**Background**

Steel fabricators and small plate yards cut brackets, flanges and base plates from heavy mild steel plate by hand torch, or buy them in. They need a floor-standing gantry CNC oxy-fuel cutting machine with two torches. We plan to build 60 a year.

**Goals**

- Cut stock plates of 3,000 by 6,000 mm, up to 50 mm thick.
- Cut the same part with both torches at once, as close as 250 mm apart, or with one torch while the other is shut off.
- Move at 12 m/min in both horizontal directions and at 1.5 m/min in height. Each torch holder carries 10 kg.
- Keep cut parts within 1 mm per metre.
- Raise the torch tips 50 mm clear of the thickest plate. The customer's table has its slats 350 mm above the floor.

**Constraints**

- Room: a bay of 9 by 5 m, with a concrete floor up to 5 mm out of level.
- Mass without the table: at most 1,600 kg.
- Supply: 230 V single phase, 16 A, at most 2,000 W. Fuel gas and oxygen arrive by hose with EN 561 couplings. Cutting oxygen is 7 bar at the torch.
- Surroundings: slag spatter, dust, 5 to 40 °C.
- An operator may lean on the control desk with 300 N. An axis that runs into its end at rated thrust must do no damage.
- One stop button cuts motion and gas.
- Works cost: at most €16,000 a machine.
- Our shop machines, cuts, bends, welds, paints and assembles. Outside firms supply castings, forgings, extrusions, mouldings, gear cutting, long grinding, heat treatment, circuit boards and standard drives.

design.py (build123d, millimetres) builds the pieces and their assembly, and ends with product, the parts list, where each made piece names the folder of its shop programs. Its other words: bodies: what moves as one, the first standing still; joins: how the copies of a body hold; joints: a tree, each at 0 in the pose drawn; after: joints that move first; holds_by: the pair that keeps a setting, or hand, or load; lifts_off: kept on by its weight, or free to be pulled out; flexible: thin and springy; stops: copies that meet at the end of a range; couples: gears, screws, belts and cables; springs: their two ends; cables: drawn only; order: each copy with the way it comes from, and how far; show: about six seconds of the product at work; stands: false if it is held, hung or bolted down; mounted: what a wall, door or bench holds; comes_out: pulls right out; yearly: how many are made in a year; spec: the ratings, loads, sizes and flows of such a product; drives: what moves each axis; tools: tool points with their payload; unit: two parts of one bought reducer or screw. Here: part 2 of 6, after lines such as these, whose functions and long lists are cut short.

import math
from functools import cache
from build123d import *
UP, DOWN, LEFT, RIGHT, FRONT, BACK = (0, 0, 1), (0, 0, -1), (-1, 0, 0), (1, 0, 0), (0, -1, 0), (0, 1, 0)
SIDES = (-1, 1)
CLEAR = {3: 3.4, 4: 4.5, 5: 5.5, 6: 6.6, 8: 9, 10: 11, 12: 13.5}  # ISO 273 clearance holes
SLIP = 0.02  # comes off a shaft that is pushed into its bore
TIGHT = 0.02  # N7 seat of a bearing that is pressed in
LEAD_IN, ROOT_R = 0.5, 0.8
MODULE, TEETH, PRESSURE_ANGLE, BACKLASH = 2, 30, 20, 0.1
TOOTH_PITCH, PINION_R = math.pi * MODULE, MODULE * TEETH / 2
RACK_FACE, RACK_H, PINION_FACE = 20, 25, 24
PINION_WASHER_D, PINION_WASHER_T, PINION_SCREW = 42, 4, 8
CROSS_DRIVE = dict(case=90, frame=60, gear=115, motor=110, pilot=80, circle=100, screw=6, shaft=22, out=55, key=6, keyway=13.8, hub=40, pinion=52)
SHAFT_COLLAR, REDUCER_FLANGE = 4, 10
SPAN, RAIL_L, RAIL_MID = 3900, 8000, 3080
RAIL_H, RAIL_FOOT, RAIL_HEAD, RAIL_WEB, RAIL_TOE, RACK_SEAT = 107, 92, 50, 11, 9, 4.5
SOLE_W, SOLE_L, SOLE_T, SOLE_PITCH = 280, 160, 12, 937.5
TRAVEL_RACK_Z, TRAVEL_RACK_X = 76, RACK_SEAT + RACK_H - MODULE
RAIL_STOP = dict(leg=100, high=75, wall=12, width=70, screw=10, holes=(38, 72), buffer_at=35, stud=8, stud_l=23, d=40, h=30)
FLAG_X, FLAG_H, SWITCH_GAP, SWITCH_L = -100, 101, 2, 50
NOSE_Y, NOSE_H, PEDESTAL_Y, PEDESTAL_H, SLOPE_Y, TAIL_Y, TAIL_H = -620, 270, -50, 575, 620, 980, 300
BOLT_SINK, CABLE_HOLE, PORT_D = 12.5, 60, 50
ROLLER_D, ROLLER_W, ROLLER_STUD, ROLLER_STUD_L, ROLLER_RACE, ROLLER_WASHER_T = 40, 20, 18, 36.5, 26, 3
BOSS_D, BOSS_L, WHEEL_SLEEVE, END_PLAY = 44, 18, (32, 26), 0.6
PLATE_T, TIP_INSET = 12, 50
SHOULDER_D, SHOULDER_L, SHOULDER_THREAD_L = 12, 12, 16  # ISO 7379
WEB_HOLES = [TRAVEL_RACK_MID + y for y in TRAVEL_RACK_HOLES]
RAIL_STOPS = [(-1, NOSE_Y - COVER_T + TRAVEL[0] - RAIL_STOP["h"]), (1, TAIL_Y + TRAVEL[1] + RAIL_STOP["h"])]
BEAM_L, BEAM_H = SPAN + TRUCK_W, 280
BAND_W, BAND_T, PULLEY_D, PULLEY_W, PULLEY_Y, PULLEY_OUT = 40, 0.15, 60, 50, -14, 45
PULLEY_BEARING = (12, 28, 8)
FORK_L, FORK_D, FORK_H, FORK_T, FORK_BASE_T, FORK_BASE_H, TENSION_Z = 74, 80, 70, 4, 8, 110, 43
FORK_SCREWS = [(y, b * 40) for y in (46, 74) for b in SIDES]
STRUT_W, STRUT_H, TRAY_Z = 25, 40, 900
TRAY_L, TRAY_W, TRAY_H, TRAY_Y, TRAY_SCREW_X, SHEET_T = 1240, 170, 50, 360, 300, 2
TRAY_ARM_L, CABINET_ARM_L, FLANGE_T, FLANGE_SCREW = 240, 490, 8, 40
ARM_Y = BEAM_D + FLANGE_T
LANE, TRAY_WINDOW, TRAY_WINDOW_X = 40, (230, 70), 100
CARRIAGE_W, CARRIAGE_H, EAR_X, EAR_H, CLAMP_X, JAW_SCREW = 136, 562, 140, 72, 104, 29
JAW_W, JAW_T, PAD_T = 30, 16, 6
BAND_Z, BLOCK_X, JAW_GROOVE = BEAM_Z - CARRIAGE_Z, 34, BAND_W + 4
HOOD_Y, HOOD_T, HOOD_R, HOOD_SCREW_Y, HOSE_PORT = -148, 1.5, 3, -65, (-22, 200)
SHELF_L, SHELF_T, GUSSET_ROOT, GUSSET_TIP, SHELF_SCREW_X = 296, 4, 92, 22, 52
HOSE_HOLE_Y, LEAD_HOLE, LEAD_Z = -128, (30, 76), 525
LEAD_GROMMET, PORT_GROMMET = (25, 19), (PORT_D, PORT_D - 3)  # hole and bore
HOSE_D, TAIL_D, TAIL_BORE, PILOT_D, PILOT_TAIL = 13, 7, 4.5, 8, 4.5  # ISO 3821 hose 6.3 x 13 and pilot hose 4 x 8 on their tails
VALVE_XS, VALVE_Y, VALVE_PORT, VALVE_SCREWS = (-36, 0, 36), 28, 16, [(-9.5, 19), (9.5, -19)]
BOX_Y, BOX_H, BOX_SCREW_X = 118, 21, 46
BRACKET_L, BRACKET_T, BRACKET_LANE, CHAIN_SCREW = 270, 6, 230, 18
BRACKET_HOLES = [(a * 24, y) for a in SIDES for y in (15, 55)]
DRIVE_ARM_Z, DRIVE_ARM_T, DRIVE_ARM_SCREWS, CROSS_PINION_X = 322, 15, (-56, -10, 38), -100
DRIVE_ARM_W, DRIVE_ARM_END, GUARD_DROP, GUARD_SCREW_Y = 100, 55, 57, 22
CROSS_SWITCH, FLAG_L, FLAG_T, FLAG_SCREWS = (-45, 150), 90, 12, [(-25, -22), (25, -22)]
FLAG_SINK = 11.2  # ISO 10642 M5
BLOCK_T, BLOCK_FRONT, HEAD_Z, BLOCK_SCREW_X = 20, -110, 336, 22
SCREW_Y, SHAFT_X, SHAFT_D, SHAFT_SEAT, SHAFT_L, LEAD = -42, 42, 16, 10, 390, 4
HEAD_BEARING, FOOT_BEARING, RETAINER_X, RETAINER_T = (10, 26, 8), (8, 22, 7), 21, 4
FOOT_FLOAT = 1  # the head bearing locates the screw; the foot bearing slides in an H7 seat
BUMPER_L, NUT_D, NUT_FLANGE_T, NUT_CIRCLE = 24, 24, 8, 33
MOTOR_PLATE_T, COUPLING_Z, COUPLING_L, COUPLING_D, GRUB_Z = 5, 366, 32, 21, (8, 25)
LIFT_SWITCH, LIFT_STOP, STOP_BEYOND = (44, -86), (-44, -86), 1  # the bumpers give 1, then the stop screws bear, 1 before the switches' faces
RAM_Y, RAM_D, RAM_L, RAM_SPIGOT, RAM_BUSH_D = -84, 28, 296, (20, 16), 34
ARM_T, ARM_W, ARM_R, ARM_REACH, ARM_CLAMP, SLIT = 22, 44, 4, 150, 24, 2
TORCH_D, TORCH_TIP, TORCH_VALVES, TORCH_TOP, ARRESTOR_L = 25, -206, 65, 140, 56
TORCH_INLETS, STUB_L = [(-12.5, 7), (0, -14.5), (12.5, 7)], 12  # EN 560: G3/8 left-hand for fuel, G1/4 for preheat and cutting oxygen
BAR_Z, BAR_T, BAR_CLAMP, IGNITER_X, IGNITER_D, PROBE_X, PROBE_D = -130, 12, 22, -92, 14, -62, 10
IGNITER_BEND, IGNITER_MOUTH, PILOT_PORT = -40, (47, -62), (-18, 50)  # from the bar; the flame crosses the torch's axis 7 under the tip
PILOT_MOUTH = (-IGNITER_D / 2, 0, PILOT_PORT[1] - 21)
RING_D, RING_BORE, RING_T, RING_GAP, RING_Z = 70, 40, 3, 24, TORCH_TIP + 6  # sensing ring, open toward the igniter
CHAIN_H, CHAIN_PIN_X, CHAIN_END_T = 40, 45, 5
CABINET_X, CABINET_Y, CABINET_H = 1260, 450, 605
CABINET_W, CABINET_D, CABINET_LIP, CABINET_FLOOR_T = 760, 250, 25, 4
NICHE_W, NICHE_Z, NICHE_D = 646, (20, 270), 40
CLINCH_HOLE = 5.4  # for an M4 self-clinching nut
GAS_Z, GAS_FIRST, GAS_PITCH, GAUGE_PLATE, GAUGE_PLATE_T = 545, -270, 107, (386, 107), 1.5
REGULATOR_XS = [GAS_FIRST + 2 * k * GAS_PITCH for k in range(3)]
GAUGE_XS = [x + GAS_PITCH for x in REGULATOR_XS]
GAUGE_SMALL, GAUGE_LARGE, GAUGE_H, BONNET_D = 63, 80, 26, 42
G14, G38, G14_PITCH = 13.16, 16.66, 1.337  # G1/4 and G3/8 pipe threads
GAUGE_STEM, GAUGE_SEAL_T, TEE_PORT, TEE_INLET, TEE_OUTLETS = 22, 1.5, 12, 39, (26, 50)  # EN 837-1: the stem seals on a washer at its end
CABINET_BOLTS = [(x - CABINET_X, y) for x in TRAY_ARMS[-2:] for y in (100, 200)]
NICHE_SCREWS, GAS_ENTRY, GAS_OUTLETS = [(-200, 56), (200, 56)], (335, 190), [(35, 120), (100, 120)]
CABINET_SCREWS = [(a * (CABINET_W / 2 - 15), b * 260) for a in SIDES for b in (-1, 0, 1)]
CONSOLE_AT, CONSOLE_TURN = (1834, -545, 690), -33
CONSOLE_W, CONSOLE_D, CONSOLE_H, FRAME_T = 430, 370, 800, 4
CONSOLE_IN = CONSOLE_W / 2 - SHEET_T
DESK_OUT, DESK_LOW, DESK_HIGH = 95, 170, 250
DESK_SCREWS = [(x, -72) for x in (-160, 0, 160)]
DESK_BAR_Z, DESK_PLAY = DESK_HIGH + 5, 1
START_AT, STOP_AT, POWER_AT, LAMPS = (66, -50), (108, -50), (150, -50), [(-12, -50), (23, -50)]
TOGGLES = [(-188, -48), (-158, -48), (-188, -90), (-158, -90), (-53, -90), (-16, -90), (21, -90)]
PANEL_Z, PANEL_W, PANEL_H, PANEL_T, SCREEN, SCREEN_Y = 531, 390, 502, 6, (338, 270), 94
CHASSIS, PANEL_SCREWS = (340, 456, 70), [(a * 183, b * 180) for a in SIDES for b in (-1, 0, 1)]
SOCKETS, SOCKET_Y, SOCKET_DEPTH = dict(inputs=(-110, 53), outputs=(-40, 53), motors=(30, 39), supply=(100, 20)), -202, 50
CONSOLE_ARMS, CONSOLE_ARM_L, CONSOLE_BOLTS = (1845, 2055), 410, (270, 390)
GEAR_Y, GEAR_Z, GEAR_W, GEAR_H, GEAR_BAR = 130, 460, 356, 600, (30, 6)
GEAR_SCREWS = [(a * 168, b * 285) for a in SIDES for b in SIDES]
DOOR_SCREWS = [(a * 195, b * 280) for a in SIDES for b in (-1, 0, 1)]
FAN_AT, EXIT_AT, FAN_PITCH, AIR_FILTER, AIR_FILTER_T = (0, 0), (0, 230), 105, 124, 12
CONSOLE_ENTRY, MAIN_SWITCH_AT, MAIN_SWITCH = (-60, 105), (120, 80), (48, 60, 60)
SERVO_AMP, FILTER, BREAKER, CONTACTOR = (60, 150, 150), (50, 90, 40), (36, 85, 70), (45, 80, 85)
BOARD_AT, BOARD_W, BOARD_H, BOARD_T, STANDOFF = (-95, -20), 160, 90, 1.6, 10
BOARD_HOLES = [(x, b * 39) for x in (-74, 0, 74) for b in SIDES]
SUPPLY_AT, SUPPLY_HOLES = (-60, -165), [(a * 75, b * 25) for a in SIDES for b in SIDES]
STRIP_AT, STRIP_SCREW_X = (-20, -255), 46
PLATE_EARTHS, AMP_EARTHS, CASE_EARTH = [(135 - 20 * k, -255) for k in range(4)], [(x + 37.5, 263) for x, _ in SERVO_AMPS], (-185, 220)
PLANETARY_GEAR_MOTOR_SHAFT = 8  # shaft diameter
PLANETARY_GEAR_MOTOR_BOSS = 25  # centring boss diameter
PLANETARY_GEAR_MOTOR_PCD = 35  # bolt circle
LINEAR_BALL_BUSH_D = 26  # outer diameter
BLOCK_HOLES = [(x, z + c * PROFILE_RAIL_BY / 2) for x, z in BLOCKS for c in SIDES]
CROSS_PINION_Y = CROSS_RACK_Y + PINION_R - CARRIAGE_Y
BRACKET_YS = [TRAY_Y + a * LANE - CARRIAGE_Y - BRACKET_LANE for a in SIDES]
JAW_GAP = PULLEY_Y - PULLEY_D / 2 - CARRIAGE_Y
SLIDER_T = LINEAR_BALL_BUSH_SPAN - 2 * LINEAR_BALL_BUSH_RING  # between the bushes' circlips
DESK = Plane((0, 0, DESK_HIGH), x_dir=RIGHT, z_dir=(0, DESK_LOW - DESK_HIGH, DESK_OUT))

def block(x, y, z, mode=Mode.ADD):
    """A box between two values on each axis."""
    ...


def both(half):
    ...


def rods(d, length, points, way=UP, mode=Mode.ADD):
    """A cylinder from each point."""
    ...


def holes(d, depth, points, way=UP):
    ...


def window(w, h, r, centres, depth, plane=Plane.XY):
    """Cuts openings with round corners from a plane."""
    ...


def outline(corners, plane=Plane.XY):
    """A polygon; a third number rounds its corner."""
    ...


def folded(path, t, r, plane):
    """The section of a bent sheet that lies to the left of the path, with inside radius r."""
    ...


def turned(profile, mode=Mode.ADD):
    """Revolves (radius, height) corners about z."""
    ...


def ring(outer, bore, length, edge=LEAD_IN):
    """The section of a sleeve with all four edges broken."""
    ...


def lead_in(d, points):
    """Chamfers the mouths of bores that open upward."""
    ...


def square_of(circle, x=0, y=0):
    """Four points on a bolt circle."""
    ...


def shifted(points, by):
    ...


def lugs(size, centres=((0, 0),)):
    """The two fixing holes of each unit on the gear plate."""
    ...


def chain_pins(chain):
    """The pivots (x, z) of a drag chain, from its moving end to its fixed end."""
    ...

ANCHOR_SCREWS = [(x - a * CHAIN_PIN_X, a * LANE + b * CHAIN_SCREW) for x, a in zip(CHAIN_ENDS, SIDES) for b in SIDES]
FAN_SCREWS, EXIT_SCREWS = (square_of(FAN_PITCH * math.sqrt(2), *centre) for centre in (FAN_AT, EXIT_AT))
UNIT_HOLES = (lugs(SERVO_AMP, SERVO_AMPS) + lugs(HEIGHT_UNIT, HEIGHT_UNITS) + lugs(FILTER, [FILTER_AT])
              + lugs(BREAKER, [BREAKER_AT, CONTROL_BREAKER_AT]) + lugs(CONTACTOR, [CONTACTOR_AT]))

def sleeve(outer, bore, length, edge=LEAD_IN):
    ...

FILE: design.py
def make_cross_flag():  # so thick that the beam lies over three sensing ranges below the switch
    with BuildPart() as flag:
        with BuildSketch():
            with Locations((0, -11)):
                RectangleRounded(FLAG_L, 42, 3)
        extrude(amount=FLAG_T)
        with Locations(*[(x, y, FLAG_T) for x, y in FLAG_SCREWS]):
            CounterSinkHole(CLEAR[5] / 2, FLAG_SINK / 2, counter_sink_angle=90)
    return flag.part


def make_fork_base():
    with BuildPart() as base:
        front = PULLEY_Y - FORK_D / 2 - 6
        extrude(outline([(y, z, 8) for y, z in ((front, -FORK_BASE_H / 2), (88, -FORK_BASE_H / 2), (88, FORK_BASE_H / 2), (front, FORK_BASE_H / 2))], Plane.YZ), amount=FORK_BASE_T)
        window(PULLEY_D + 8, BAND_W + 10, 3, [(PULLEY_Y, 0)], FORK_BASE_T, Plane.YZ)
        holes(CLEAR[6], FORK_BASE_T, [(0, y, z) for y, z in FORK_SCREWS], RIGHT)
    return base.part


def make_pulley_fork():
    d, h = FORK_D / 2, FORK_H / 2
    with BuildPart() as fork:
        extrude(folded([(d, h), (-d, h), (-d, -h), (d, -h)], FORK_T, FORK_T, Plane.YZ), amount=FORK_L)
        with BuildSketch():
            with Locations((PULLEY_OUT - FORK_BASE_T + 4, 0)):
                SlotOverall(28, PULLEY_BEARING[0] + 0.2)  # the pin slides out to tension the band
        extrude(amount=h, both=True, mode=Mode.SUBTRACT)
    return fork.part


def make_band_pulley():
    r, seat, deep, rim = PULLEY_D / 2, (PULLEY_BEARING[1] - TIGHT) / 2, PULLEY_BEARING[2], (PULLEY_W - BAND_W) / 2 - 0.5
    half = [(seat - 2, deep), (seat, deep), (seat, LEAD_IN), (seat + LEAD_IN, 0), (r + 1.5, 0), (r + 2, LEAD_IN), (r + 2, rim), (r, rim)]
    with BuildPart() as pulley:
        turned(half + [(x, PULLEY_W - z) for x, z in half[::-1]])
    return pulley.part


def make_pulley_pin():
    r, end, collar = (PULLEY_BEARING[0] - SLIP) / 2, TENSION_Z + 8, FORK_H / 2
    with BuildPart() as pin:
        turned([(0, -end), (r - LEAD_IN, -end), (r, LEAD_IN - end), (r, collar), (8.5, collar), (8.5, end - LEAD_IN), (8, end), (0, end)])
        holes(5, 20, [(-10, 0, b * TENSION_Z) for b in SIDES], RIGHT)
    return pin.part


def make_pulley_spacer():
    return sleeve(17, 12.2, (FORK_H - PULLEY_W) / 2 - FORK_T - END_PLAY / 2)


def make_pulley_sleeve():
    return sleeve(17, 12.2, PULLEY_W - 2 * PULLEY_BEARING[2])


def bar_arm(length, taps):
    """Flat bar on edge along y, its top on z = 0, tapped there as (thread, place)."""
    with BuildPart() as arm:
        block(both(STRUT_W / 2), (0, length), (-STRUT_H, 0))
        for thread, y in taps:
            holes(thread, 2 * thread + 2, [(0, y)], DOWN)
    return arm.part


def make_arm_flange():
    with BuildPart() as flange:
        with BuildSketch():
            RectangleRounded(2 * STRUT_W, 2 * FLANGE_SCREW + 28, 6)
        extrude(amount=FLANGE_T)
        holes(CLEAR[8], FLANGE_T, [(0, b * FLANGE_SCREW) for b in SIDES])
    return flange.part


def make_tray_arm():
    return bar_arm(TRAY_ARM_L, [(6, TRAY_Y - ARM_Y)])


def make_cabinet_arm():
    return bar_arm(CABINET_ARM_L, [(6, TRAY_Y - ARM_Y), *[(8, CABINET_Y + y - ARM_Y) for _, y in CABINET_BOLTS[:2]]])


def make_console_arm():
    return bar_arm(CONSOLE_ARM_L, [(8, y) for y in CONSOLE_BOLTS])


def make_chain_tray():
    w = TRAY_W / 2
    with BuildPart() as tray:
        extrude(folded([(-w, TRAY_H), (-w, 0), (w, 0), (w, TRAY_H)], SHEET_T, SHEET_T, Plane.YZ), amount=TRAY_L / 2 - 0.5, both=True)
        window(*TRAY_WINDOW, 10, [(TRAY_WINDOW_X, -LANE)], SHEET_T)
        holes(CLEAR[6], SHEET_T, [(a * TRAY_SCREW_X, 0) for a in SIDES])
        holes(CLEAR[5], SHEET_T, ANCHOR_SCREWS)
    return tray.part


# Carriages and lifters


def make_carriage_plate():
    w, ear = CARRIAGE_W / 2, EAR_H / 2
    with BuildPart() as plate:
        corners = [(-w, 0), (w, 0), (w, BAND_Z - ear, 4), (EAR_X, BAND_Z - ear, 6), (EAR_X, BAND_Z + ear, 6), (w, BAND_Z + ear, 4), (w, CARRIAGE_H), (-w, CARRIAGE_H)]
        extrude(outline(corners, Plane.XZ), amount=PLATE_T)
        lifter = [(a * BLOCK_SCREW_X, z + BLOCK_T / 2) for a in SIDES for z in (0, HEAD_Z)]
        arm = [(x, DRIVE_ARM_Z + DRIVE_ARM_T / 2) for x in DRIVE_ARM_SCREWS]
        holes(CLEAR[6], PLATE_T, [(x, 0, z) for x, z in BLOCK_HOLES + lifter + arm], FRONT)
        holes(8, PLATE_T, [(CLAMP_X, 0, BAND_Z)], FRONT)
        holes(CLEAR[5], PLATE_T, [(CLAMP_X, 0, BAND_Z + b * JAW_SCREW) for b in SIDES], FRONT)
        holes(22, PLATE_T, [(LEAD_HOLE[0], 0, LEAD_Z)], FRONT)
        holes(5, 14, [(a * SHELF_SCREW_X, -PLATE_T / 2, CARRIAGE_H) for a in SIDES], DOWN)
    return plate.part


def make_band_jaw():  # the knob presses the pad, and that the band, against the floor of its groove
    with BuildPart() as jaw:
        block(both(EAR_H / 2), both(JAW_W / 2), (-JAW_T, 0))
        block(both(JAW_GROOVE / 2), both(JAW_W / 2), (-JAW_GAP, 0), Mode.SUBTRACT)
        holes(5, JAW_T, [(a * JAW_SCREW, 0) for a in SIDES], DOWN)
    return jaw.part


def make_band_pad():  # floats in the jaw's groove, where its four ears keep it
    waist, neck = JAW_GROOVE / 2 - 0.3, JAW_W / 2 + 0.3
    side = [(waist + 6, -neck - 7, 2), (waist + 6, -neck), (waist, -neck), (waist, neck), (waist + 6, neck), (waist + 6, neck + 7, 2)]
    with BuildPart() as pad:
        extrude(outline(side + [(-x, -y, *r) for x, y, *r in side]), amount=PAD_T)
    return pad.part


def make_drive_arm():  # reaches over the beam to the rack
    x, y, w = CROSS_PINION_X, CROSS_PINION_Y, DRIVE_ARM_W / 2
    with BuildPart() as arm:
        extrude(outline([(-CARRIAGE_W / 2, 0), (50, 0), (50, 20, 10), (x + w, y - 45, 10), (x + w, y + DRIVE_ARM_END, 10), (x - w, y + DRIVE_ARM_END, 10), (x - w, y - 55, 10), (-CARRIAGE_W / 2, 30, 10)]), amount=DRIVE_ARM_T)
        holes(CROSS_DRIVE["pilot"], DRIVE_ARM_T, [(x, y)])
        lead_in(CROSS_DRIVE["pilot"], [(x, y, DRIVE_ARM_T)])
        holes(CROSS_DRIVE["screw"], DRIVE_ARM_T, square_of(CROSS_DRIVE["circle"], x, y))
        holes(12, DRIVE_ARM_T, [CROSS_SWITCH])
        for a in SIDES:
            holes(4, 10, [(x + a * w, y + GUARD_SCREW_Y, DRIVE_ARM_T / 2)], (-a, 0, 0))
        holes(6, 18, [(u, 0, DRIVE_ARM_T / 2) for u in DRIVE_ARM_SCREWS], BACK)
    return arm.part


def make_pinion_guard():  # ends 4 from the rack's teeth, too close for a finger
    w, near, far = DRIVE_ARM_W / 2 + HOOD_T, MODULE + 4 - PINION_R, DRIVE_ARM_END + 1 + HOOD_T
    with BuildPart() as guard:
        extrude(folded([(w, near), (w, far), (-w, far), (-w, near)], HOOD_T, HOOD_R, Plane.XY.offset(-GUARD_DROP)), amount=GUARD_DROP + DRIVE_ARM_T)
        holes(CLEAR[4], 2 * w, [(-w, GUARD_SCREW_Y, DRIVE_ARM_T / 2)], RIGHT)
    return guard.part


def make_switch_arm():  # holds the slave's limit switch over the beam
    x, y = CROSS_SWITCH
    with BuildPart() as arm:
        extrude(outline([(-CARRIAGE_W / 2, 0), (2, 0), (2, 26, 10), (x + 15, y + 16, 10), (x - 15, y + 16, 10), (-CARRIAGE_W / 2, 26)]), amount=DRIVE_ARM_T)
        holes(12, DRIVE_ARM_T, [CROSS_SWITCH])
        holes(6, 18, [(u, 0, DRIVE_ARM_T / 2) for u in DRIVE_ARM_SCREWS[:2]], BACK)
    return arm.part


def end_block():
    """The blank of the lifter's foot and head, with the threads for the carriage plate and the hood."""
    w = CARRIAGE_W / 2 - HOOD_T
    extrude(outline([(-w, -PLATE_T), (-w, BLOCK_FRONT, 8), (w, BLOCK_FRONT, 8), (w, -PLATE_T)]), amount=BLOCK_T)
    holes(6, 18, [(a * BLOCK_SCREW_X, -PLATE_T, BLOCK_T / 2) for a in SIDES], FRONT)
    for a in SIDES:
        holes(4, 9, [(a * w, HOOD_SCREW_Y, BLOCK_T / 2)], (-a, 0, 0))
    holes(12, BLOCK_T, [LIFT_SWITCH])
    holes(8, BLOCK_T, [LIFT_STOP])


def seats(d, depth, points, top):
    """Bores from the top face, each with its lead-in."""
    holes(d, depth, [(x, y, top) for x, y in points], DOWN)
    lead_in(d, [(x, y, top) for x, y in points])


SHAFTS = [(a * SHAFT_X, SCREW_Y) for a in SIDES]


def make_lifter_foot():
    with BuildPart() as foot:
        end_block()
        seats(SHAFT_D, BLOCK_T - SHAFT_SEAT, SHAFTS, BLOCK_T)
        holes(CLEAR[6], BLOCK_T, SHAFTS)
        seats(FOOT_BEARING[1], FOOT_BEARING[2] + FOOT_FLOAT, [(0, SCREW_Y)], BLOCK_T)
        holes(18, BLOCK_T, [(0, SCREW_Y)])
        seats(RAM_BUSH_D, BLOCK_T, [(0, RAM_Y)], BLOCK_T)
    return foot.part


def make_lifter_head():
    with BuildPart() as head:
        end_block()
        seats(SHAFT_D, BLOCK_T, SHAFTS, BLOCK_T)
        seats(HEAD_BEARING[1], HEAD_BEARING[2], [(0, SCREW_Y)], BLOCK_T)
        holes(21, BLOCK_T, [(0, SCREW_Y)])
        holes(4, 12, [(a * RETAINER_X, SCREW_Y, BLOCK_T) for a in SIDES], DOWN)
    return head.part


def make_slider():
    with BuildPart() as slider:
        extrude(outline([(-62, SCREW_Y + 20, 8), (-62, RAM_Y - 20, 12), (62, RAM_Y - 20, 12), (62, SCREW_Y + 20, 8)]), amount=SLIDER_T)
        seats(LINEAR_BALL_BUSH_D, SLIDER_T, SHAFTS, SLIDER_T)
        seats(NUT_D, SLIDER_T, [(0, SCREW_Y)], SLIDER_T)
        holes(4, 12, [(x, y, SLIDER_T) for x, y in square_of(NUT_CIRCLE, 0, SCREW_Y)], DOWN)
        holes(CLEAR[8], SLIDER_T, [(0, RAM_Y)])
        holes(RAM_SPIGOT[0], RAM_SPIGOT[1] + 1, [(0, RAM_Y)])
    return slider.part


def make_guide_shaft():  # hardened h6 shafting
    with BuildPart() as shaft:
        rods(SHAFT_D, SHAFT_L, [(0, 0)])
        chamfer(shaft.edges().filter_by(GeomType.CIRCLE), LEAD_IN)
        holes(6, 14, [(0, 0)])
        holes(6, 14, [(0, 0, SHAFT_L)], DOWN)
    return shaft.part


def make_bearing_retainer():
    with BuildPart() as plate:
        with BuildSketch():
            RectangleRounded(2 * RETAINER_X + 14, 34, 6)
        extrude(amount=RETAINER_T)
        holes(22, RETAINER_T, [(0, 0)])
        holes(CLEAR[4], RETAINER_T, [(a * RETAINER_X, 0) for a in SIDES])
    return plate.part


def make_motor_plate():
    with BuildPart() as plate:
        with BuildSketch():
            RectangleRounded(2 * SHAFT_X + 24, 46, 8)
        extrude(amount=MOTOR_PLATE_T)
        holes(PLANETARY_GEAR_MOTOR_BOSS + 0.3, MOTOR_PLATE_T, [(0, 0)])
        holes(4.2, MOTOR_PLATE_T, square_of(PLANETARY_GEAR_MOTOR_PCD))
        holes(CLEAR[6], MOTOR_PLATE_T, [(a * SHAFT_X, 0) for a in SIDES])
    return plate.part


def make_coupling():  # a set screw bears on the flat of each shaft
    with BuildPart() as coupling:
        turned(ring(COUPLING_D, PLANETARY_GEAR_MOTOR_SHAFT, COUPLING_L))
        holes(5, COUPLING_D / 2, [(0, 0, z) for z in GRUB_Z], RIGHT)
    return coupling.part


def make_ram():
    r, spigot, top = (RAM_D - 0.08) / 2, (RAM_SPIGOT[0] - SLIP) / 2, RAM_L + RAM_SPIGOT[1]
    with BuildPart() as ram:
        turned([(0, 0), (r - 1, 0), (r, 1), (r, RAM_L - LEAD_IN), (r - LEAD_IN, RAM_L), (spigot, RAM_L), (spigot, top - LEAD_IN), (spigot - LEAD_IN, top), (0, top)])
        holes(8, 16, [(0, 0, top)], DOWN)
    return ram.part


def make_ram_bush():  # tight in the foot; it only steadies the ram, which the ball bushes guide
    return sleeve(RAM_BUSH_D + 0.08, RAM_D + 0.2, BLOCK_T)


def make_lifter_hood():
    w = CARRIAGE_W / 2
    with BuildPart() as hood:
        extrude(folded([(-w, -PLATE_T), (-w, HOOD_Y), (w, HOOD_Y), (w, -PLATE_T)], HOOD_T, HOOD_R, Plane.XY), amount=CARRIAGE_H - 0.5)
        holes(PORT_D, HOOD_T, [(HOSE_PORT[0], HOOD_Y, HOSE_PORT[1])], BACK)
        holes(CLEAR[4], CARRIAGE_W, [(-w, HOOD_SCREW_Y, z + BLOCK_T / 2) for z in (0, HEAD_Z)], RIGHT)
    return hood.part


def make_shelf():  # the lifter's lid, which runs on over the beam between two gussets
    w, low = CARRIAGE_W / 2, SHELF_T - GUSSET_ROOT
    with BuildPart() as shelf:
        extrude(folded([(w, low), (w, SHELF_T), (-w, SHELF_T), (-w, low)], SHELF_T, SHELF_T, Plane.XZ), amount=-SHELF_L)
        extrude(outline([(0, low), (SHELF_L, low), (SHELF_L, SHELF_T - GUSSET_TIP)], Plane.YZ), amount=w, both=True, mode=Mode.SUBTRACT)
        half = [(w - 10, 0), (w - 10, -5, 1.5), (w, -5), (w, HOOD_Y, HOOD_R + HOOD_T)]
        extrude(outline(half + [(-x, *rest) for x, *rest in half[::-1]]), amount=SHELF_T)
        holes(LEAD_GROMMET[0], SHELF_T, [LEAD_HOLE, *[(x, HOSE_HOLE_Y) for x in VALVE_XS]])
        holes(CLEAR[5], SHELF_T, [(a * SHELF_SCREW_X, -PLATE_T / 2) for a in SIDES])
        holes(4, SHELF_T, [(a * BOX_SCREW_X, BOX_Y) for a in SIDES])
        holes(4, SHELF_T, [(x, start + y) for start in BRACKET_YS for x, y in BRACKET_HOLES])
    return shelf.part


def make_valve_plate():
    with BuildPart() as plate:
        with BuildSketch():
            RectangleRounded(126, 120, 6)
        extrude(amount=PLATE_T)
        holes(CLEAR[5], PLATE_T, [(a * SHELF_SCREW_X, -PLATE_T / 2) for a in SIDES])
        holes(4, PLATE_T, [p for x in VALVE_XS for p in shifted(VALVE_SCREWS, (x, VALVE_Y))])
    return plate.part


def make_chain_bracket():
    with BuildPart() as bracket:
        with BuildSketch():
            RectangleRounded(70, BRACKET_L, 5, align=(Align.CENTER, Align.MIN))
        extrude(amount=BRACKET_T)
        holes(CLEAR[4], BRACKET_T, BRACKET_HOLES)
        holes(5, BRACKET_T, [(0, BRACKET_LANE + b * CHAIN_SCREW) for b in SIDES])
    return bracket.part


def make_torch_arm():  # slit at both ends, to clamp the ram and the 25 mm torch barrel
    with BuildPart() as arm:
        with BuildSketch():
            with Locations((0, -ARM_REACH / 2)):
                RectangleRounded(ARM_W, ARM_REACH + 2 * ARM_CLAMP + 20, ARM_R)
        extrude(amount=-ARM_T)
        for d, y, way in ((RAM_D, 0, 1), (TORCH_D, -ARM_REACH, -1)):
            seats(d, ARM_T, [(0, y)], 0)
            block(both(SLIT / 2), (y, y + way * 40), (-ARM_T, 0), Mode.SUBTRACT)
            holes(CLEAR[6], ARM_W / 2, [(0, y + way * ARM_CLAMP, -ARM_T / 2)], RIGHT)
            holes(6, ARM_W / 2, [(0, y + way * ARM_CLAMP, -ARM_T / 2)], LEFT)
    return arm.part


def make_igniter_bar():
    with BuildPart() as bar:
        with BuildSketch():
            with Locations((-44, 0)):
                RectangleRounded(152, 34, ARM_R)
        extrude(amount=BAR_T)
        for d, x in ((TORCH_D, 0), (IGNITER_D, IGNITER_X), (PROBE_D, PROBE_X)):
            seats(d, BAR_T, [(x, 0)], BAR_T)
        block((0, 40), both(SLIT / 2), (0, BAR_T), Mode.SUBTRACT)
        holes(CLEAR[5], 17, [(BAR_CLAMP, 0, BAR_T / 2)], FRONT)
        holes(5, 17, [(BAR_CLAMP, 0, BAR_T / 2)], BACK)
        holes(5, 17, [(x, 0, BAR_T / 2) for x in (IGNITER_X, PROBE_X)], FRONT)
    return bar.part


# Gas cabinet


def make_cabinet_shell():
    w, lip = CABINET_W / 2, CABINET_W / 2 - CABINET_LIP
    with BuildPart() as shell:
        extrude(folded([(-lip, CABINET_D), (-w, CABINET_D), (-w, 0), (w, 0), (w, CABINET_D), (lip, CABINET_D)], SHEET_T, SHEET_T, Plane.XY), amount=CABINET_H)
        window(NICHE_W, NICHE_Z[1] - NICHE_Z[0], 4, [(0, sum(NICHE_Z) / 2)], -SHEET_T, Plane.XZ)
        holes(BONNET_D + 0.5, SHEET_T, [(x, 0, GAS_Z) for x in REGULATOR_XS], BACK)
        holes(CLEAR[12], SHEET_T, [(x, 0, GAS_Z) for x in GAUGE_XS], BACK)
        holes(CLINCH_HOLE, SHEET_T, [(x, CABINET_D, CABINET_H / 2 + z) for x, z in CABINET_SCREWS], FRONT)
    return shell.part


def cabinet_plan():
    w, near, far = CABINET_W / 2 - SHEET_T, SHEET_T, CABINET_D - SHEET_T
    return outline([(-w, near, 3), (w, near, 3), (w, far, 3), (-w, far, 3)])


def make_cabinet_roof():
    with BuildPart() as roof:
        extrude(cabinet_plan(), amount=SHEET_T)
    return roof.part


def make_cabinet_floor():
    with BuildPart() as floor:
        extrude(cabinet_plan(), amount=CABINET_FLOOR_T)
        holes(CLEAR[8], CABINET_FLOOR_T, CABINET_BOLTS)
        holes(4, CABINET_FLOOR_T, NICHE_SCREWS)
        holes(PORT_D, CABINET_FLOOR_T, [GAS_ENTRY, *GAS_OUTLETS])
    return floor.part


def make_niche():
    top = NICHE_Z[1] + 6
    with BuildPart() as niche:
        path = [(SHEET_T + 0.5, top), (NICHE_D, top), (NICHE_D, CABINET_FLOOR_T), (NICHE_D + 28, CABINET_FLOOR_T)]
        extrude(folded(path, SHEET_T, SHEET_T, Plane.YZ), amount=CABINET_W / 2 - CABINET_LIP - 3, both=True)
        holes(CLEAR[4], SHEET_T, [(x, y, CABINET_FLOOR_T) for x, y in NICHE_SCREWS])
    return niche.part


def make_gauge_plate():
    with BuildPart() as plate:
        block((CABINET_W / 2 - GAUGE_PLATE[0], CABINET_W / 2 - 4), (-GAUGE_PLATE_T, 0), (CABINET_H - GAS_Z - GAUGE_PLATE[1], CABINET_H - GAS_Z))
        fillet(plate.edges().filter_by(Axis.Y), 2)
        holes(BONNET_D + 0.5, GAUGE_PLATE_T, [(x, 0) for x in REGULATOR_XS[2:]], FRONT)
        holes(CLEAR[12], GAUGE_PLATE_T, [(x, 0) for x in GAUGE_XS[1:]], FRONT)
    return plate.part


def make_cabinet_back():  # vented high and low, so that no gas gathers
    with BuildPart() as back:
        with BuildSketch():
            RectangleRounded(CABINET_W - 10, CABINET_H, 4)
            with Locations((0, -240), (0, 240)):
                with GridLocations(140, 16, 4, 3):
                    SlotOverall(110, 6, mode=Mode.SUBTRACT)
        extrude(amount=HOOD_T)
        holes(CLEAR[4], HOOD_T, CABINET_SCREWS)
    return back.part


# Console


def make_console_side():
    bend = 2 * SHEET_T
    with BuildPart() as side:
        extrude(outline([(-DESK_OUT, 0, SHEET_T), (CONSOLE_D, 0), (CONSOLE_D, CONSOLE_H), (0, CONSOLE_H, bend), (0, DESK_HIGH), (-DESK_OUT, DESK_LOW, bend)], Plane.YZ), amount=SHEET_T)
    return side.part


def make_console_hood():
    with BuildPart() as hood:
        extrude(folded([(CONSOLE_D, CONSOLE_H), (0, CONSOLE_H), (0, DESK_HIGH + 3)], SHEET_T, SHEET_T, Plane.YZ), amount=CONSOLE_IN, both=True)
        window(CHASSIS[0] + 4, CHASSIS[1] + 4, 2, [(0, PANEL_Z)], -SHEET_T, Plane.XZ)
        holes(CLEAR[4], SHEET_T, [(x, 0, PANEL_Z + z) for x, z in PANEL_SCREWS], BACK)
    return hood.part


def make_console_desk():
    knee = DESK_HIGH + SHEET_T * (DESK_HIGH - DESK_LOW) / DESK_OUT
    down = -DESK.z_dir
    with BuildPart() as desk:
        path = [(SHEET_T, knee + 18), (SHEET_T, knee), (-DESK_OUT, DESK_LOW), (-DESK_OUT, -SHEET_T), (35 - DESK_OUT, -SHEET_T)]
        extrude(folded(path, SHEET_T, SHEET_T, Plane.YZ), amount=CONSOLE_IN - 0.5, both=True)
        holes(22.3, SHEET_T, [DESK.from_local_coords(p) for p in (START_AT, STOP_AT, POWER_AT)], down)  # IEC 60947-5-1 panel holes
        window(3.4, 6, 0.3, shifted([START_AT, POWER_AT], (0, 10.1)), -SHEET_T, DESK)
        holes(CLEAR[4], SHEET_T, DESK_SCREWS, DOWN)
        holes(12.2, SHEET_T, [DESK.from_local_coords(p) for p in TOGGLES + LAMPS], down)
    return desk.part


def make_desk_bar():  # backs the desk's upper lip, which slides up between it and the hood
    front = 2 * SHEET_T + DESK_PLAY
    with BuildPart() as bar:
        block(both(CONSOLE_IN), (front, front + GEAR_BAR[1]), (DESK_BAR_Z, DESK_BAR_Z + GEAR_BAR[0]))
    return bar.part


def make_console_floor():
    frame = Location(CONSOLE_AT, CONSOLE_TURN).inverse()
    with BuildPart() as floor:
        block(both(CONSOLE_IN), (5 - DESK_OUT, CONSOLE_D - FRAME_T), (0, FRAME_T))
        holes(CLEAR[8], FRAME_T, [(frame * Pos(x, PEDESTAL_Y - y, CONSOLE_AT[2])).position for x in CONSOLE_ARMS for y in CONSOLE_BOLTS])
        holes(4, FRAME_T, [*DESK_SCREWS, CASE_EARTH])
    return floor.part


def make_console_frame():
    with BuildPart() as frame:
        block(both(CONSOLE_IN), (-FRAME_T, 0), (0, CONSOLE_H - SHEET_T))
        window(GEAR_W + 14, GEAR_H + 16, 6, [(0, GEAR_Z)], FRAME_T, Plane.XZ)
        holes(4, FRAME_T, [(x, 0, GEAR_Z + z) for x, z in DOOR_SCREWS], FRONT)
        holes(PORT_D, FRAME_T, [(CONSOLE_ENTRY[0], 0, CONSOLE_ENTRY[1])], FRONT)
        holes(22.3, FRAME_T, [(MAIN_SWITCH_AT[0], 0, MAIN_SWITCH_AT[1])], FRONT)  # IEC 60947-5-1 panel hole
        window(3.4, 6, 0.3, shifted([MAIN_SWITCH_AT], (0, 10.1)), FRAME_T, Plane.XZ)
    return frame.part


def make_console_back():
    with BuildPart() as back:
        with BuildSketch():
            RectangleRounded(GEAR_W + 54, GEAR_H + 44, 4)
            with Locations(FAN_AT, EXIT_AT):
                with GridLocations(1, 12, 1, 7):
                    SlotOverall(84, 9, mode=Mode.SUBTRACT)
        extrude(amount=HOOD_T)
        holes(CLEAR[4], HOOD_T, DOOR_SCREWS + FAN_SCREWS + EXIT_SCREWS)
    return back.part


def make_gear_bar():
    with BuildPart() as bar:
        block(both(CONSOLE_IN), both(GEAR_BAR[0] / 2), (-GEAR_BAR[1], 0))
        holes(6, GEAR_BAR[1], [(x, 0) for x, _ in GEAR_SCREWS[::2]], DOWN)
    return bar.part


def make_gear_plate():
    with BuildPart() as plate:
        with BuildSketch():
            RectangleRounded(GEAR_W, GEAR_H, 4)
        extrude(amount=-FRAME_T)
        holes(CLEAR[6], FRAME_T, GEAR_SCREWS, DOWN)
        holes(CLEAR[4], FRAME_T, shifted(SUPPLY_HOLES, SUPPLY_AT), DOWN)
        holes(4, FRAME_T, UNIT_HOLES + PLATE_EARTHS + AMP_EARTHS, DOWN)
        holes(3, FRAME_T, shifted(BOARD_HOLES, BOARD_AT) + shifted([(a * STRIP_SCREW_X, 0) for a in SIDES], STRIP_AT), DOWN)
    return plate.part


def make_relay_board():  # switches the three gas valves and the igniter of each torch
    with BuildPart() as board:
        block(both(BOARD_W / 2), both(BOARD_H / 2), (0, BOARD_T))
        holes(3.2, BOARD_T, BOARD_HOLES)
    return board.part


# Standard parts and units as sold

CAP_HEADS = {3: (5.5, 2.5), 4: (7, 3), 5: (8.5, 4), 6: (10, 5), 8: (13, 6), 10: (16, 8), 12: (18, 10)}  # head, key
BUTTON_HEADS = {4: (7.6, 2.5), 5: (9.5, 3), 6: (10.5, 4)}

HEX_HEADS = {5: (8, 3.5), 8: (13, 5.3), 10: (16, 6.4)}  # across flats, height


def hexagon(across, z, height, mode=Mode.ADD):
    with BuildSketch(Plane.XY.offset(z)) as shape:
        RegularPolygon(across / 2, 6, major_radius=False)
    extrude(shape.sketch, amount=height, mode=mode)


def shank(d, length):
    tip = min(0.12 * d, 0.6)
    return [(0, -length), (d / 2 - tip, -length), (d / 2, tip - length), (d / 2, 0)]


@cache
def make_cap_screw(d, length):
    head, key = CAP_HEADS[d]
    with BuildPart() as screw:
        turned(shank(d, length) + [(head / 2, 0), (head / 2, 0.9 * d), (head * 0.45, d), (0, d)])
        hexagon(key, d, -0.55 * d, Mode.SUBTRACT)
    return screw.part


@cache
def make_button_screw(d, length):
    head, key = BUTTON_HEADS[d]
    with BuildPart() as screw:
        turned(shank(d, length) + [(head / 2, 0), (head / 2, 0.08 * d), (head * 0.42, 0.32 * d), (head * 0.24, 0.55 * d), (0, 0.55 * d)])
        hexagon(key, 0.55 * d, -0.33 * d, Mode.SUBTRACT)
    return screw.part


@cache
def make_set_screw(d, length):
    with BuildPart() as screw:
        turned(shank(d, length) + [(0, 0)])
        hexagon(d / 2, 0, -d / 2, Mode.SUBTRACT)
    return screw.part


def make_sunk_screw(d, length):
    cone = (FLAG_SINK - d) / 2
    with BuildPart() as screw:
        turned(shank(d, length)[:-1] + [(d / 2, -cone), (FLAG_SINK / 2, 0), (0, 0)])
        hexagon(0.6 * d, 0, -0.4 * d, Mode.SUBTRACT)
    return screw.part


def make_hex_screw(d, length):
    across, height = HEX_HEADS[d]
    with BuildPart() as screw:
        turned(shank(d, length) + [(0, 0)])
        hexagon(across, 0, height)
    return screw.part


def make_shoulder_screw():
    r, tip = SHOULDER_D / 2 - SLIP, -SHOULDER_L - SHOULDER_THREAD_L
    with BuildPart() as screw:
        turned([(0, tip), (5, tip), (5, -SHOULDER_L), (r, -SHOULDER_L), (r, 0), (9, 0), (9, 8), (0, 8)])
        hexagon(6, 8, -5, Mode.SUBTRACT)
    return screw.part


@cache
def make_nut(d, across, height):
    with BuildPart() as nut:
        hexagon(across, 0, height)
        holes(d, height, [(0, 0)])
    return nut.part


@cache
def make_washer(bore, outer, height):
    with BuildPart() as washer:
        rods(outer, height, [(0, 0)])
        holes(bore, height, [(0, 0)])
    return washer.part


def make_clinch_nut():
    with BuildPart() as nut:
        turned([(2, -0.9), (CLINCH_HOLE / 2, -0.9), (CLINCH_HOLE / 2, 0), (3.95, 0), (3.95, 2), (2, 2)])
    return nut.part


def make_inner_ring(bore, outer, width):
    return make_washer(bore, bore + 0.32 * (outer - bore), width)


def make_outer_ring(bore, outer, width):
    return sleeve(outer, bore + 0.34 * (outer - bore), width, 1 if bore > 20 else 0.3)


def make_roller_stud():
    race, flange, low = ROLLER_RACE / 2, ROLLER_RACE / 2 + 2, -ROLLER_W - 1
    with BuildPart() as stud:
        r = (ROLLER_STUD - SLIP) / 2
        turned([(0, low - 0.8), (flange, low - 0.8), (flange, low - 0.1), (race, low - 0.1), (race, -0.9), (flange, -0.9), (flange, 0), (r, 0), (r, ROLLER_STUD_L - 1), (r - 1, ROLLER_STUD_L), (0, ROLLER_STUD_L)])
        hexagon(8, low - 0.8, 6, Mode.SUBTRACT)
    return stud.part


def make_standoff():
    with BuildPart() as standoff:
        hexagon(5.5, 0, STANDOFF)
        rods(3, 6, [(0, 0)], DOWN)
        holes(3, 7, [(0, 0, STANDOFF)], DOWN)
    return standoff.part


def make_floor_rail():
    foot, web, head, shoulder = RAIL_FOOT / 2, RAIL_WEB / 2, RAIL_HEAD / 2, TRAVEL_RACK_Z - RACK_FACE / 2 - SOLE_T
    half = [(foot, 0), (foot, RAIL_TOE), (foot - 16, RAIL_TOE), (web, 20), (web, shoulder), (RACK_SEAT, shoulder), (RACK_SEAT, RAIL_H - 31), (head, RAIL_H - 25), (head, RAIL_H - 2), (head - 2, RAIL_H)]
    with BuildPart() as rail:
        extrude(outline(half + [(-x, z) for x, z in half[::-1]], Plane.XZ), amount=RAIL_L / 2, both=True)
        holes(CLEAR[8], RAIL_WEB, [(-web, y - RAIL_MID, TRAVEL_RACK_Z - SOLE_T) for y in WEB_HOLES], RIGHT)
        holes(10, 18, RAIL_TAPS, DOWN)
    return rail.part


RAIL_TAPS = [(0, y + way * out - RAIL_MID, RAIL_H) for way, y in RAIL_STOPS for out in RAIL_STOP["holes"]]


def make_buffer(stop):
    with BuildPart() as buffer:
        turned([(0, 2), (stop["d"] / 2, 2), (stop["d"] / 2, stop["h"], 3), (0, stop["h"])])
    return buffer.part


def make_buffer_stud(stop):
    with BuildPart() as stud:
        turned(shank(stop["stud"], stop["stud_l"]) + [(stop["d"] / 2, 0), (stop["d"] / 2, 2), (0, 2)])
    return stud.part


def make_reducer(drive):  # its flange is screwed down from the motor's side
    side, length = drive["case"], drive["gear"]
    with BuildPart() as case:
        for across, z, height in ((side, 0, REDUCER_FLANGE), (drive["frame"], length - 25, 25)):
            with BuildSketch(Plane.XY.offset(z)):
                RectangleRounded(across, across, 6)
            extrude(amount=height)
        rods(side - 4, length - 25, [(0, 0)])
        rods(drive["pilot"] - SLIP, 3, [(0, 0)], DOWN)
        holes(drive["shaft"] + 8.1, 28, [(0, 0, -3)])
        holes(CLEAR[drive["screw"]], REDUCER_FLANGE, square_of(drive["circle"]))
    return case.part


def make_servo_motor(drive):
    frame, start, top = drive["frame"], drive["gear"], drive["gear"] + drive["motor"]
    with BuildPart() as motor:
        with BuildSketch(Plane.XY.offset(start)) as stator:
            Rectangle(frame, frame)
            chamfer(stator.vertices(), frame / 8)
        extrude(amount=drive["motor"] - 28)
        turned([(0, top - 28), (frame / 2 - 3, top - 28), (frame / 2 - 3, top, 4), (0, top)])  # encoder cover
        rods(17, frame / 2 + 16, [(0, 0, top - 14), (0, 0, top - 44)], BACK)  # keyed encoder and power plugs
    return motor.part


def make_output_shaft(drive):
    with BuildPart() as shaft:
        rods(drive["shaft"] + 8, 24.9 + SHAFT_COLLAR, [(0, 0, -SHAFT_COLLAR)])
        rods(drive["shaft"] - SLIP, drive["out"], [(0, 0)], DOWN)
        chamfer(shaft.edges().sort_by(Axis.Z)[0], LEAD_IN)
        block((0, drive["keyway"] - 0.3), both(drive["key"] / 2 - SLIP), (4 - drive["out"], -SHAFT_COLLAR - 3))  # parallel key
        holes(PINION_SCREW, 19, [(0, 0, -drive["out"])])
    return shaft.part


def make_limit_switch():
    with BuildPart() as switch:
        turned([(0, 0), (5.2, 0), (5.2, 1), (6, 1), (6, 46), (4.5, 46), (4.5, SWITCH_L), (0, SWITCH_L)])
    return switch.part


def make_band():  # a strip, threaded through the beam and riveted to a loop beside the master's clamp; drawn endless
    between = BEAM_L + 2 * PULLEY_OUT
    with BuildPart() as band:
        with BuildSketch():
            SlotCenterToCenter(between, PULLEY_D + 2 * BAND_T)
            SlotCenterToCenter(between, PULLEY_D, mode=Mode.SUBTRACT)
        extrude(amount=BAND_W / 2, both=True)
    return band.part


def make_lead_screw():
    seat, end = HEAD_Z + BLOCK_T - HEAD_BEARING[2], COUPLING_Z + 15
    low, high, tight = FOOT_BEARING[0] / 2, HEAD_BEARING[0] / 2, (FOOT_BEARING[0] + 0.006) / 2  # k5 in the foot bearing
    with BuildPart() as screw:
        turned([(0, BLOCK_T - 8), (tight, BLOCK_T - 8), (tight, BLOCK_T), (5.5, BLOCK_T), (5.5, BLOCK_T + 8), (8, BLOCK_T + 10), (8, seat - 16), (6.5, seat - 14), (6.5, seat),
                (high, seat), (high, seat + 16), (low, seat + 16), (low, end), (0, end)])
        block((3, 5), both(4), (COUPLING_Z, end), Mode.SUBTRACT)
    return screw.part


def make_lead_nut():
    with BuildPart() as nut:
        turned([(8.05, -30), ((NUT_D - SLIP) / 2, -30), ((NUT_D - SLIP) / 2, 0), (20.5, 0), (20.5, NUT_FLANGE_T), (8.05, NUT_FLANGE_T)])
        holes(CLEAR[4], NUT_FLANGE_T, square_of(NUT_CIRCLE))
    return nut.part


def make_torch_barrel():
    r = (TORCH_D - SLIP) / 2
    with BuildPart() as barrel:
        turned([(3, TORCH_TIP + 45), (r, TORCH_TIP + 45), (r, TORCH_VALVES), (3, TORCH_VALVES)])
    return barrel.part


def make_torch_nozzle():
    with BuildPart() as nozzle:
        turned([(0, TORCH_TIP), (4.5, TORCH_TIP), (7.5, TORCH_TIP + 14), (7.5, TORCH_TIP + 30), (0, TORCH_TIP + 30)])
        hexagon(21, TORCH_TIP + 30, 15)
        holes(2, 45, [(0, 0, TORCH_TIP)])
    return nozzle.part


def make_torch_head():  # only the cutting oxygen's way is drawn through it
    cut, cross = TORCH_INLETS[2], TORCH_TOP - 18
    with BuildPart() as head:
        turned([(0, TORCH_VALVES), (14, TORCH_VALVES), (17, TORCH_VALVES + 6), (17, TORCH_TOP - 32), (24, TORCH_TOP - 26), (24, TORCH_TOP), (0, TORCH_TOP)])
        for way, z in ((LEFT, TORCH_VALVES + 18), (FRONT, TORCH_VALVES + 18), (FRONT, TORCH_TOP - 20)):  # needle valves
            rods(12, 30, [(0, 0, z)], way)
            rods(22, 9, [Vector(0, 0, z) + Vector(way) * 30], way)
        for d, (x, y) in zip((G38, G14, G14), TORCH_INLETS):
            rods(d, STUB_L, [(x, y, TORCH_TOP)])
            holes(TAIL_BORE, STUB_L + 20, [(x, y, TORCH_TOP + STUB_L)], DOWN)
        rods(PILOT_TAIL, 24, [(-16, TORCH_INLETS[0][1], cross)], LEFT)  # fuel for the igniter
        holes(2.5, 28, [(-40, TORCH_INLETS[0][1], cross)], RIGHT)
        holes(TAIL_BORE, math.hypot(*cut), [(0, 0, cross)], (*cut, 0))
        holes(6, cross + 3 - TORCH_VALVES, [(0, 0, TORCH_VALVES)])
    return head.part


def make_arrestor(thread, across):  # its swivel nut draws a cone into the torch's stub
    with BuildPart() as arrestor:
        hexagon(across, 2, 14)
        turned([(0, 16), (10, 16), (10, 40), (TAIL_D / 2, 43), (TAIL_D / 2, ARRESTOR_L), (0, ARRESTOR_L)])
        holes(thread, STUB_L, [(0, 0)])
        holes(TAIL_BORE, ARRESTOR_L, [(0, 0)])
    return arrestor.part


def make_igniter():
    with BuildPart() as igniter:
        turned([(0, -8), (9, -8), (9, 0), (IGNITER_D / 2 - 0.05, 0), (IGNITER_D / 2 - 0.05, 45), (5, 50), (5, 80), (0, 80)])
        with BuildLine():
            FilletPolyline((0, 0, -8), (0, 0, IGNITER_BEND), (IGNITER_MOUTH[0], 0, IGNITER_MOUTH[1]), radius=20)
        with BuildSketch(Plane.XY.offset(-8)):
            Circle(4.5)
            Circle(3, mode=Mode.SUBTRACT)
        sweep()
        holes(5, 6, [PILOT_MOUTH], RIGHT)
    return igniter.part


def make_igniter_elbow():  # the pilot hose's tail
    x, top = PILOT_PORT
    with BuildPart() as elbow:
        block((x - 4, -IGNITER_D / 2), both(4), (top - 26, top - 16))
        rods(5, 4.5, [PILOT_MOUTH], RIGHT)
        rods(PILOT_TAIL, 16, [(x, 0, top - 16)])
        holes(2.5, 22, [(x, 0, top)], DOWN)
        holes(2.5, -x, [(x, 0, PILOT_MOUTH[2])], RIGHT)
    return elbow.part


def make_height_probe():  # the amplifier sits in its insulated shank, the ring lies round the nozzle
    z, r = RING_Z - BAR_Z, (RING_D + RING_BORE) / 4
    knee, foot = Vector(0, 0, -18), Vector(-PROBE_X - r / 2, r * math.sin(math.radians(60)), z + RING_T + 1)
    with BuildPart() as probe:
        with BuildSketch(Plane.XY.offset(z)):
            with Locations((-PROBE_X, 0)):
                Circle(RING_D / 2)
                Circle(RING_BORE / 2, mode=Mode.SUBTRACT)
                Rectangle(RING_D, RING_GAP, align=(Align.MAX, Align.CENTER), mode=Mode.SUBTRACT)
        extrude(amount=RING_T)
        rods(10, 7, [foot - Vector(0, 0, 3)])
        rods(5, (foot - knee).length, [knee], foot - knee)
        rods(PROBE_D - 0.1, 82, [knee - Vector(0, 0, 4)])
    return probe.part


def make_gas_valve():
    with BuildPart() as valve:
        with BuildSketch():
            RectangleRounded(30, 50, 3)
        extrude(amount=26)
        rods(TAIL_D, 78, [(0, -39, VALVE_PORT)], BACK)
        holes(TAIL_BORE, 78, [(0, -39, VALVE_PORT)], BACK)
        holes(CLEAR[4], 26, VALVE_SCREWS)
    return valve.part


def make_valve_coil():
    with BuildPart() as coil:
        turned([(0, 26), (8, 26), (8, 31), (14, 31), (14, 66, 2), (0, 66)])
        hexagon(12, 66, 7)
        block(both(5), (0, 24), (42, 60))
    return coil.part


def make_junction_box():
    with BuildPart() as box:
        with BuildSketch():
            RectangleRounded(106, 40, 5)
        extrude(amount=BOX_H)
        holes(CLEAR[4], BOX_H, [(a * BOX_SCREW_X, 0) for a in SIDES])
    return box.part


def chain_links(chain, pins, skip=0):
    """Side plates and cross bars between the pins; outer and inner links take turns."""
    pitch, w, h = chain["pitch"], chain["w"] / 2, chain["h"]
    links = [Location(((a[0] + b[0]) / 2, (a[1] + b[1]) / 2), math.degrees(math.atan2(b[1] - a[1], b[0] - a[0]))) for a, b in zip(pins, pins[1:])]
    for plates, faces, height in ((links[skip % 2::2], (-w, w - 3), h), (links[1 - skip % 2::2], (3 - w, w - 6), h - 1)):
        with BuildSketch(*[Plane.XZ.offset(y) for y in faces]) as sides:
            with Locations(*plates):
                SlotCenterToCenter(pitch, height)
        extrude(sides.sketch, amount=3)
    with BuildSketch(Plane.XZ.offset(3 - w)) as bars:
        with Locations(*links):
            with GridLocations(1, h - 7, 1, 2):
                Rectangle(20, 5)
    extrude(bars.sketch, amount=2 * w - 6)


def chain_end(chain, x, z):
    """The end bracket at that pin, with its screw holes and a comb to which hoses and cables are tied."""
    way, end, w = -chain["side"], chain["end"], chain["w"] / 2 - 1
    block((x - way * 10, x + way * (end + 20)), both(w), (z, z + CHAIN_END_T))
    holes(CLEAR[chain["screw"]], CHAIN_END_T, [(x + way * end, b * CHAIN_SCREW, z) for b in SIDES])
    for k in range(-2, 3):
        block((x + way * (end + 10), x + way * (end + 20)), (k * w / 3 - 2, k * w / 3 + 2), (z, z + CHAIN_END_T), Mode.SUBTRACT)


def run_top(chain):
    return chain["h"] / 2 - chain["drop"]


def make_drag_chain(chain):  # the upper run and the bend, down to the top of the lying run
    with BuildPart() as moving:
        chain_links(chain, chain_pins(chain)[:-chain["lying"]])
        chain_end(chain, 0, -chain["h"] / 2)
        split(bisect_by=Plane.XY.offset(run_top(chain) + 0.1))
    return moving.part


def make_chain_run(chain):  # the lying run and the fixed end
    pins, skip = chain_pins(chain), len(chain["headings"]) - 2
    with BuildPart() as lying:
        chain_links(chain, pins[skip:], skip)
        chain_end(chain, pins[-1][0], chain["step"] - chain["drop"] - chain["h"] / 2)
        split(bisect_by=Plane.XY.offset(run_top(chain) + 0.05), keep=Keep.BOTTOM)
    return lying.part


def make_chain_pivots(chain):
    with BuildPart() as pivots:
        for b in SIDES:
            rods(14, 1.5, [(x, b * chain["w"] / 2, z) for x, z in chain_pins(chain) if z > run_top(chain) + 8], (0, b, 0))
    return pivots.part


def make_tray_edging():
    w, h = TRAY_WINDOW
    with BuildPart() as edging:
        for z, height, grow in ((-2, 2, 2), (0, SHEET_T, 0), (SHEET_T, 2, 1)):
            with BuildSketch(Plane.XY.offset(z)):
                RectangleRounded(w + 2 * grow, h + 2 * grow, 10 + grow)
                RectangleRounded(w - 4, h - 4, 8, mode=Mode.SUBTRACT)
            extrude(amount=height)
    return edging.part


def make_regulator():
    with BuildPart() as regulator:
        turned([(0, -70), (24, -70), (24, -22), (29, -18), (29, 0), (BONNET_D / 2, 0), (BONNET_D / 2, 14), (0, 14)])
        rods(TAIL_D, 76, [(-38, 0, -48)], RIGHT)
        holes(TAIL_BORE, 76, [(-38, 0, -48)], RIGHT)
    return regulator.part


def make_regulator_knob():
    with BuildPart() as knob:
        turned([(0, 14), (20, 14), (20, 42), (17, 45), (0, 45)])
        with Locations((0, 0, 33)):
            with PolarLocations(22, 10):
                Cylinder(3.5, 26, mode=Mode.SUBTRACT)
    return knob.part


def make_gauge_case(d):
    r = d / 2
    with BuildPart() as case:
        turned([(0, -GAUGE_STEM), (G14 / 2, -GAUGE_STEM), (G14 / 2, 0), (r - 2, 0), (r - 2, GAUGE_H - 8), (r, GAUGE_H - 8), (r, GAUGE_H, 3), (r - 6, GAUGE_H), (r - 6, GAUGE_H - 6), (0, GAUGE_H - 6)])
    return case.part


def make_gauge_dial(d):
    with BuildPart() as dial:
        rods(d - 12.2, 1, [(0, 0, GAUGE_H - 6)])
        with Locations((0, 0, GAUGE_H - 5)):
            with PolarLocations(d / 2 - 11, 11, -45, 270, endpoint=True):
                Box(6, 0.8, 0.6, mode=Mode.SUBTRACT)
    return dial.part


def make_gauge_pointer(d):
    with BuildPart() as pointer:
        rods(7, 2, [(0, 0, GAUGE_H - 5)])
        extrude(outline([(-8, -2), (d / 2 - 12, 0), (-8, 2)], Plane((0, 0, GAUGE_H - 4), x_dir=(1, 1, 0))), amount=0.6)
    return pointer.part


def make_gauge_tee():  # its swivel nut draws it onto the gauge's washer, clear of the panel: one hose in, two out
    outlets = [(0, 0, -z) for z in TEE_OUTLETS]
    with BuildPart() as tee:
        block(both(11), both(11), (-62, 0))
        rods(TAIL_D, 25, [(0, 0, -TEE_INLET)], LEFT)
        rods(TAIL_D, 25, outlets, FRONT)
        holes(G14, TEE_PORT, [(0, 0)], DOWN)
        holes(5.5, 54, [(0, 0)], DOWN)
        holes(TAIL_BORE, 25, [(0, 0, -TEE_INLET)], LEFT)
        holes(TAIL_BORE, 25, outlets, FRONT)
    return tee.part


def make_gas_inlet():
    with BuildPart() as inlet:
        turned([(0, -30), (TAIL_D / 2, -30), (TAIL_D / 2, -12), (G14 / 2, -12), (G14 / 2, 0), (8, 0), (8, 22), (0, 22)])
        hexagon(19, 0, 7)
        holes(TAIL_BORE, 52, [(0, 0, -30)])
    return inlet.part


def key_field(centre, pitch, columns, rows):
    return [(centre[0] + (i - (columns - 1) / 2) * pitch[0], centre[1] + (j - (rows - 1) / 2) * pitch[1]) for i in range(columns) for j in range(rows)]


def make_controller():
    with BuildPart() as controller:
        with BuildSketch():
            RectangleRounded(PANEL_W, PANEL_H, 6)
        extrude(amount=PANEL_T)
        block(both(CHASSIS[0] / 2), both(CHASSIS[1] / 2), (-CHASSIS[2], 0))
        window(SCREEN[0] + 4, SCREEN[1] + 4, 1, [(0, SCREEN_Y)], PANEL_T, Plane.XY.offset(2))
        block(both(CHASSIS[0] / 2), (-CHASSIS[1] / 2, SOCKET_Y + 14), (-CHASSIS[2], -30), Mode.SUBTRACT)
        for x, width in SOCKETS.values():
            block((x - width / 2, x + width / 2), (SOCKET_Y, 0), (-SOCKET_DEPTH - 8, 8 - SOCKET_DEPTH))
        holes(4, PANEL_T - 1, PANEL_SCREWS)
    return controller.part


def make_screen():
    with BuildPart() as screen:
        block(both(SCREEN[0] / 2), (SCREEN_Y - SCREEN[1] / 2, SCREEN_Y + SCREEN[1] / 2), (2, PANEL_T - 1))
    return screen.part


def make_letter_keys():
    with BuildPart() as keys:
        with BuildSketch(Plane.XY.offset(PANEL_T)):
            with Locations(*key_field((-89, -170), (20, 20), 3, 6), *key_field((114, -170), (20, 20), 3, 6), *key_field((13, -130), (23, 20), 4, 2), (50, -184)):
                Rectangle(15, 15)
        extrude(amount=1.5)
    return keys.part


def make_function_keys():
    with BuildPart() as keys:
        with BuildSketch(Plane.XY.offset(PANEL_T)):
            with Locations(*key_field((-7, -78), (40, 0), 8, 1), *key_field((-155, -175), (0, 42), 1, 3), *key_field((-2, -199), (21, 21), 3, 3)):
                Rectangle(18, 18)
        extrude(amount=1.5)
    return keys.part


def make_halt_key():
    with BuildPart() as key:
        rods(28, 1.5, [(50, -216, PANEL_T)])
    return key.part


def make_toggle():
    with BuildPart() as toggle:
        block(both(8), both(14), (-24, 0))
        turned([(0, 0), (6, 0), (6, 10), (2, 10), (3, 27, 2), (0, 27)])
    return toggle.part


def make_lamp():
    with BuildPart() as lamp:
        turned([(0, -28), (6, -28), (6, 0), (7.5, 0), (7.5, 2), (4, 6), (0, 6)])
    return lamp.part


def make_panel_unit(size, poles, fins=0):
    """A drive, height controller, filter, breaker or contactor: its case, two fixing lugs, and a row of terminals at each end."""
    w, h, d = size
    with BuildPart() as unit:
        block(both(w / 2), both(h / 2), (0, d))
        block(both(w / 2 - 4), both(h / 2 + 13), (0, 3))
        holes(CLEAR[4], 3, lugs(size))
        for b in SIDES:
            holes(6, 8, [((k + 0.5) * w / poles - w / 2, b * h / 2, 0.6 * d) for k in range(poles)], (0, -b, 0))
        for k in range(fins):
            block((w / 2 - 12, w / 2), both(h / 2), (10 + 9 * k, 15 + 9 * k), Mode.SUBTRACT)
    return unit.part


def make_filter_terminals():
    w, h, d = FILTER
    with BuildPart() as blocks:
        for a in SIDES:
            for b in SIDES:
                block((a * 6, a * (w / 2 - 6)), (b * h / 2, b * (h / 2 + 12)), (0.6 * d - 8, 0.6 * d + 8))
                holes(4, 8, [(a * w / 4, b * (h / 2 + 12), 0.6 * d)], (0, -b, 0))
    return blocks.part


def make_grommet(hole, bore, wall):
    r, a = hole / 2, bore / 2
    with BuildPart() as grommet:
        turned([(a, -2.5, 1), (r + 3, -2.5, 1), (r + 3, 0), (r, 0), (r, wall), (r + 1, wall), (r - 0.5, wall + 3), (a, wall + 3)])
    return grommet.part


def make_fan():
    with BuildPart() as fan:
        with BuildSketch():
            RectangleRounded(120, 120, 6)
            Circle(57, mode=Mode.SUBTRACT)
            Circle(22)
            with PolarLocations(39, 7):
                Rectangle(40, 2)
        extrude(amount=25)
        holes(4, 10, square_of(FAN_PITCH * math.sqrt(2)))
    return fan.part


def make_air_filter():
    with BuildPart() as frame:
        with BuildSketch():
            RectangleRounded(AIR_FILTER, AIR_FILTER, 6)
        extrude(amount=AIR_FILTER_T)
        window(94, 94, 3, [(0, 0)], AIR_FILTER_T - 3)
        window(88, 9, 2, key_field((0, 0), (0, 12), 1, 7), AIR_FILTER_T)
        holes(CLEAR[4], AIR_FILTER_T, square_of(FAN_PITCH * math.sqrt(2)))
    return frame.part
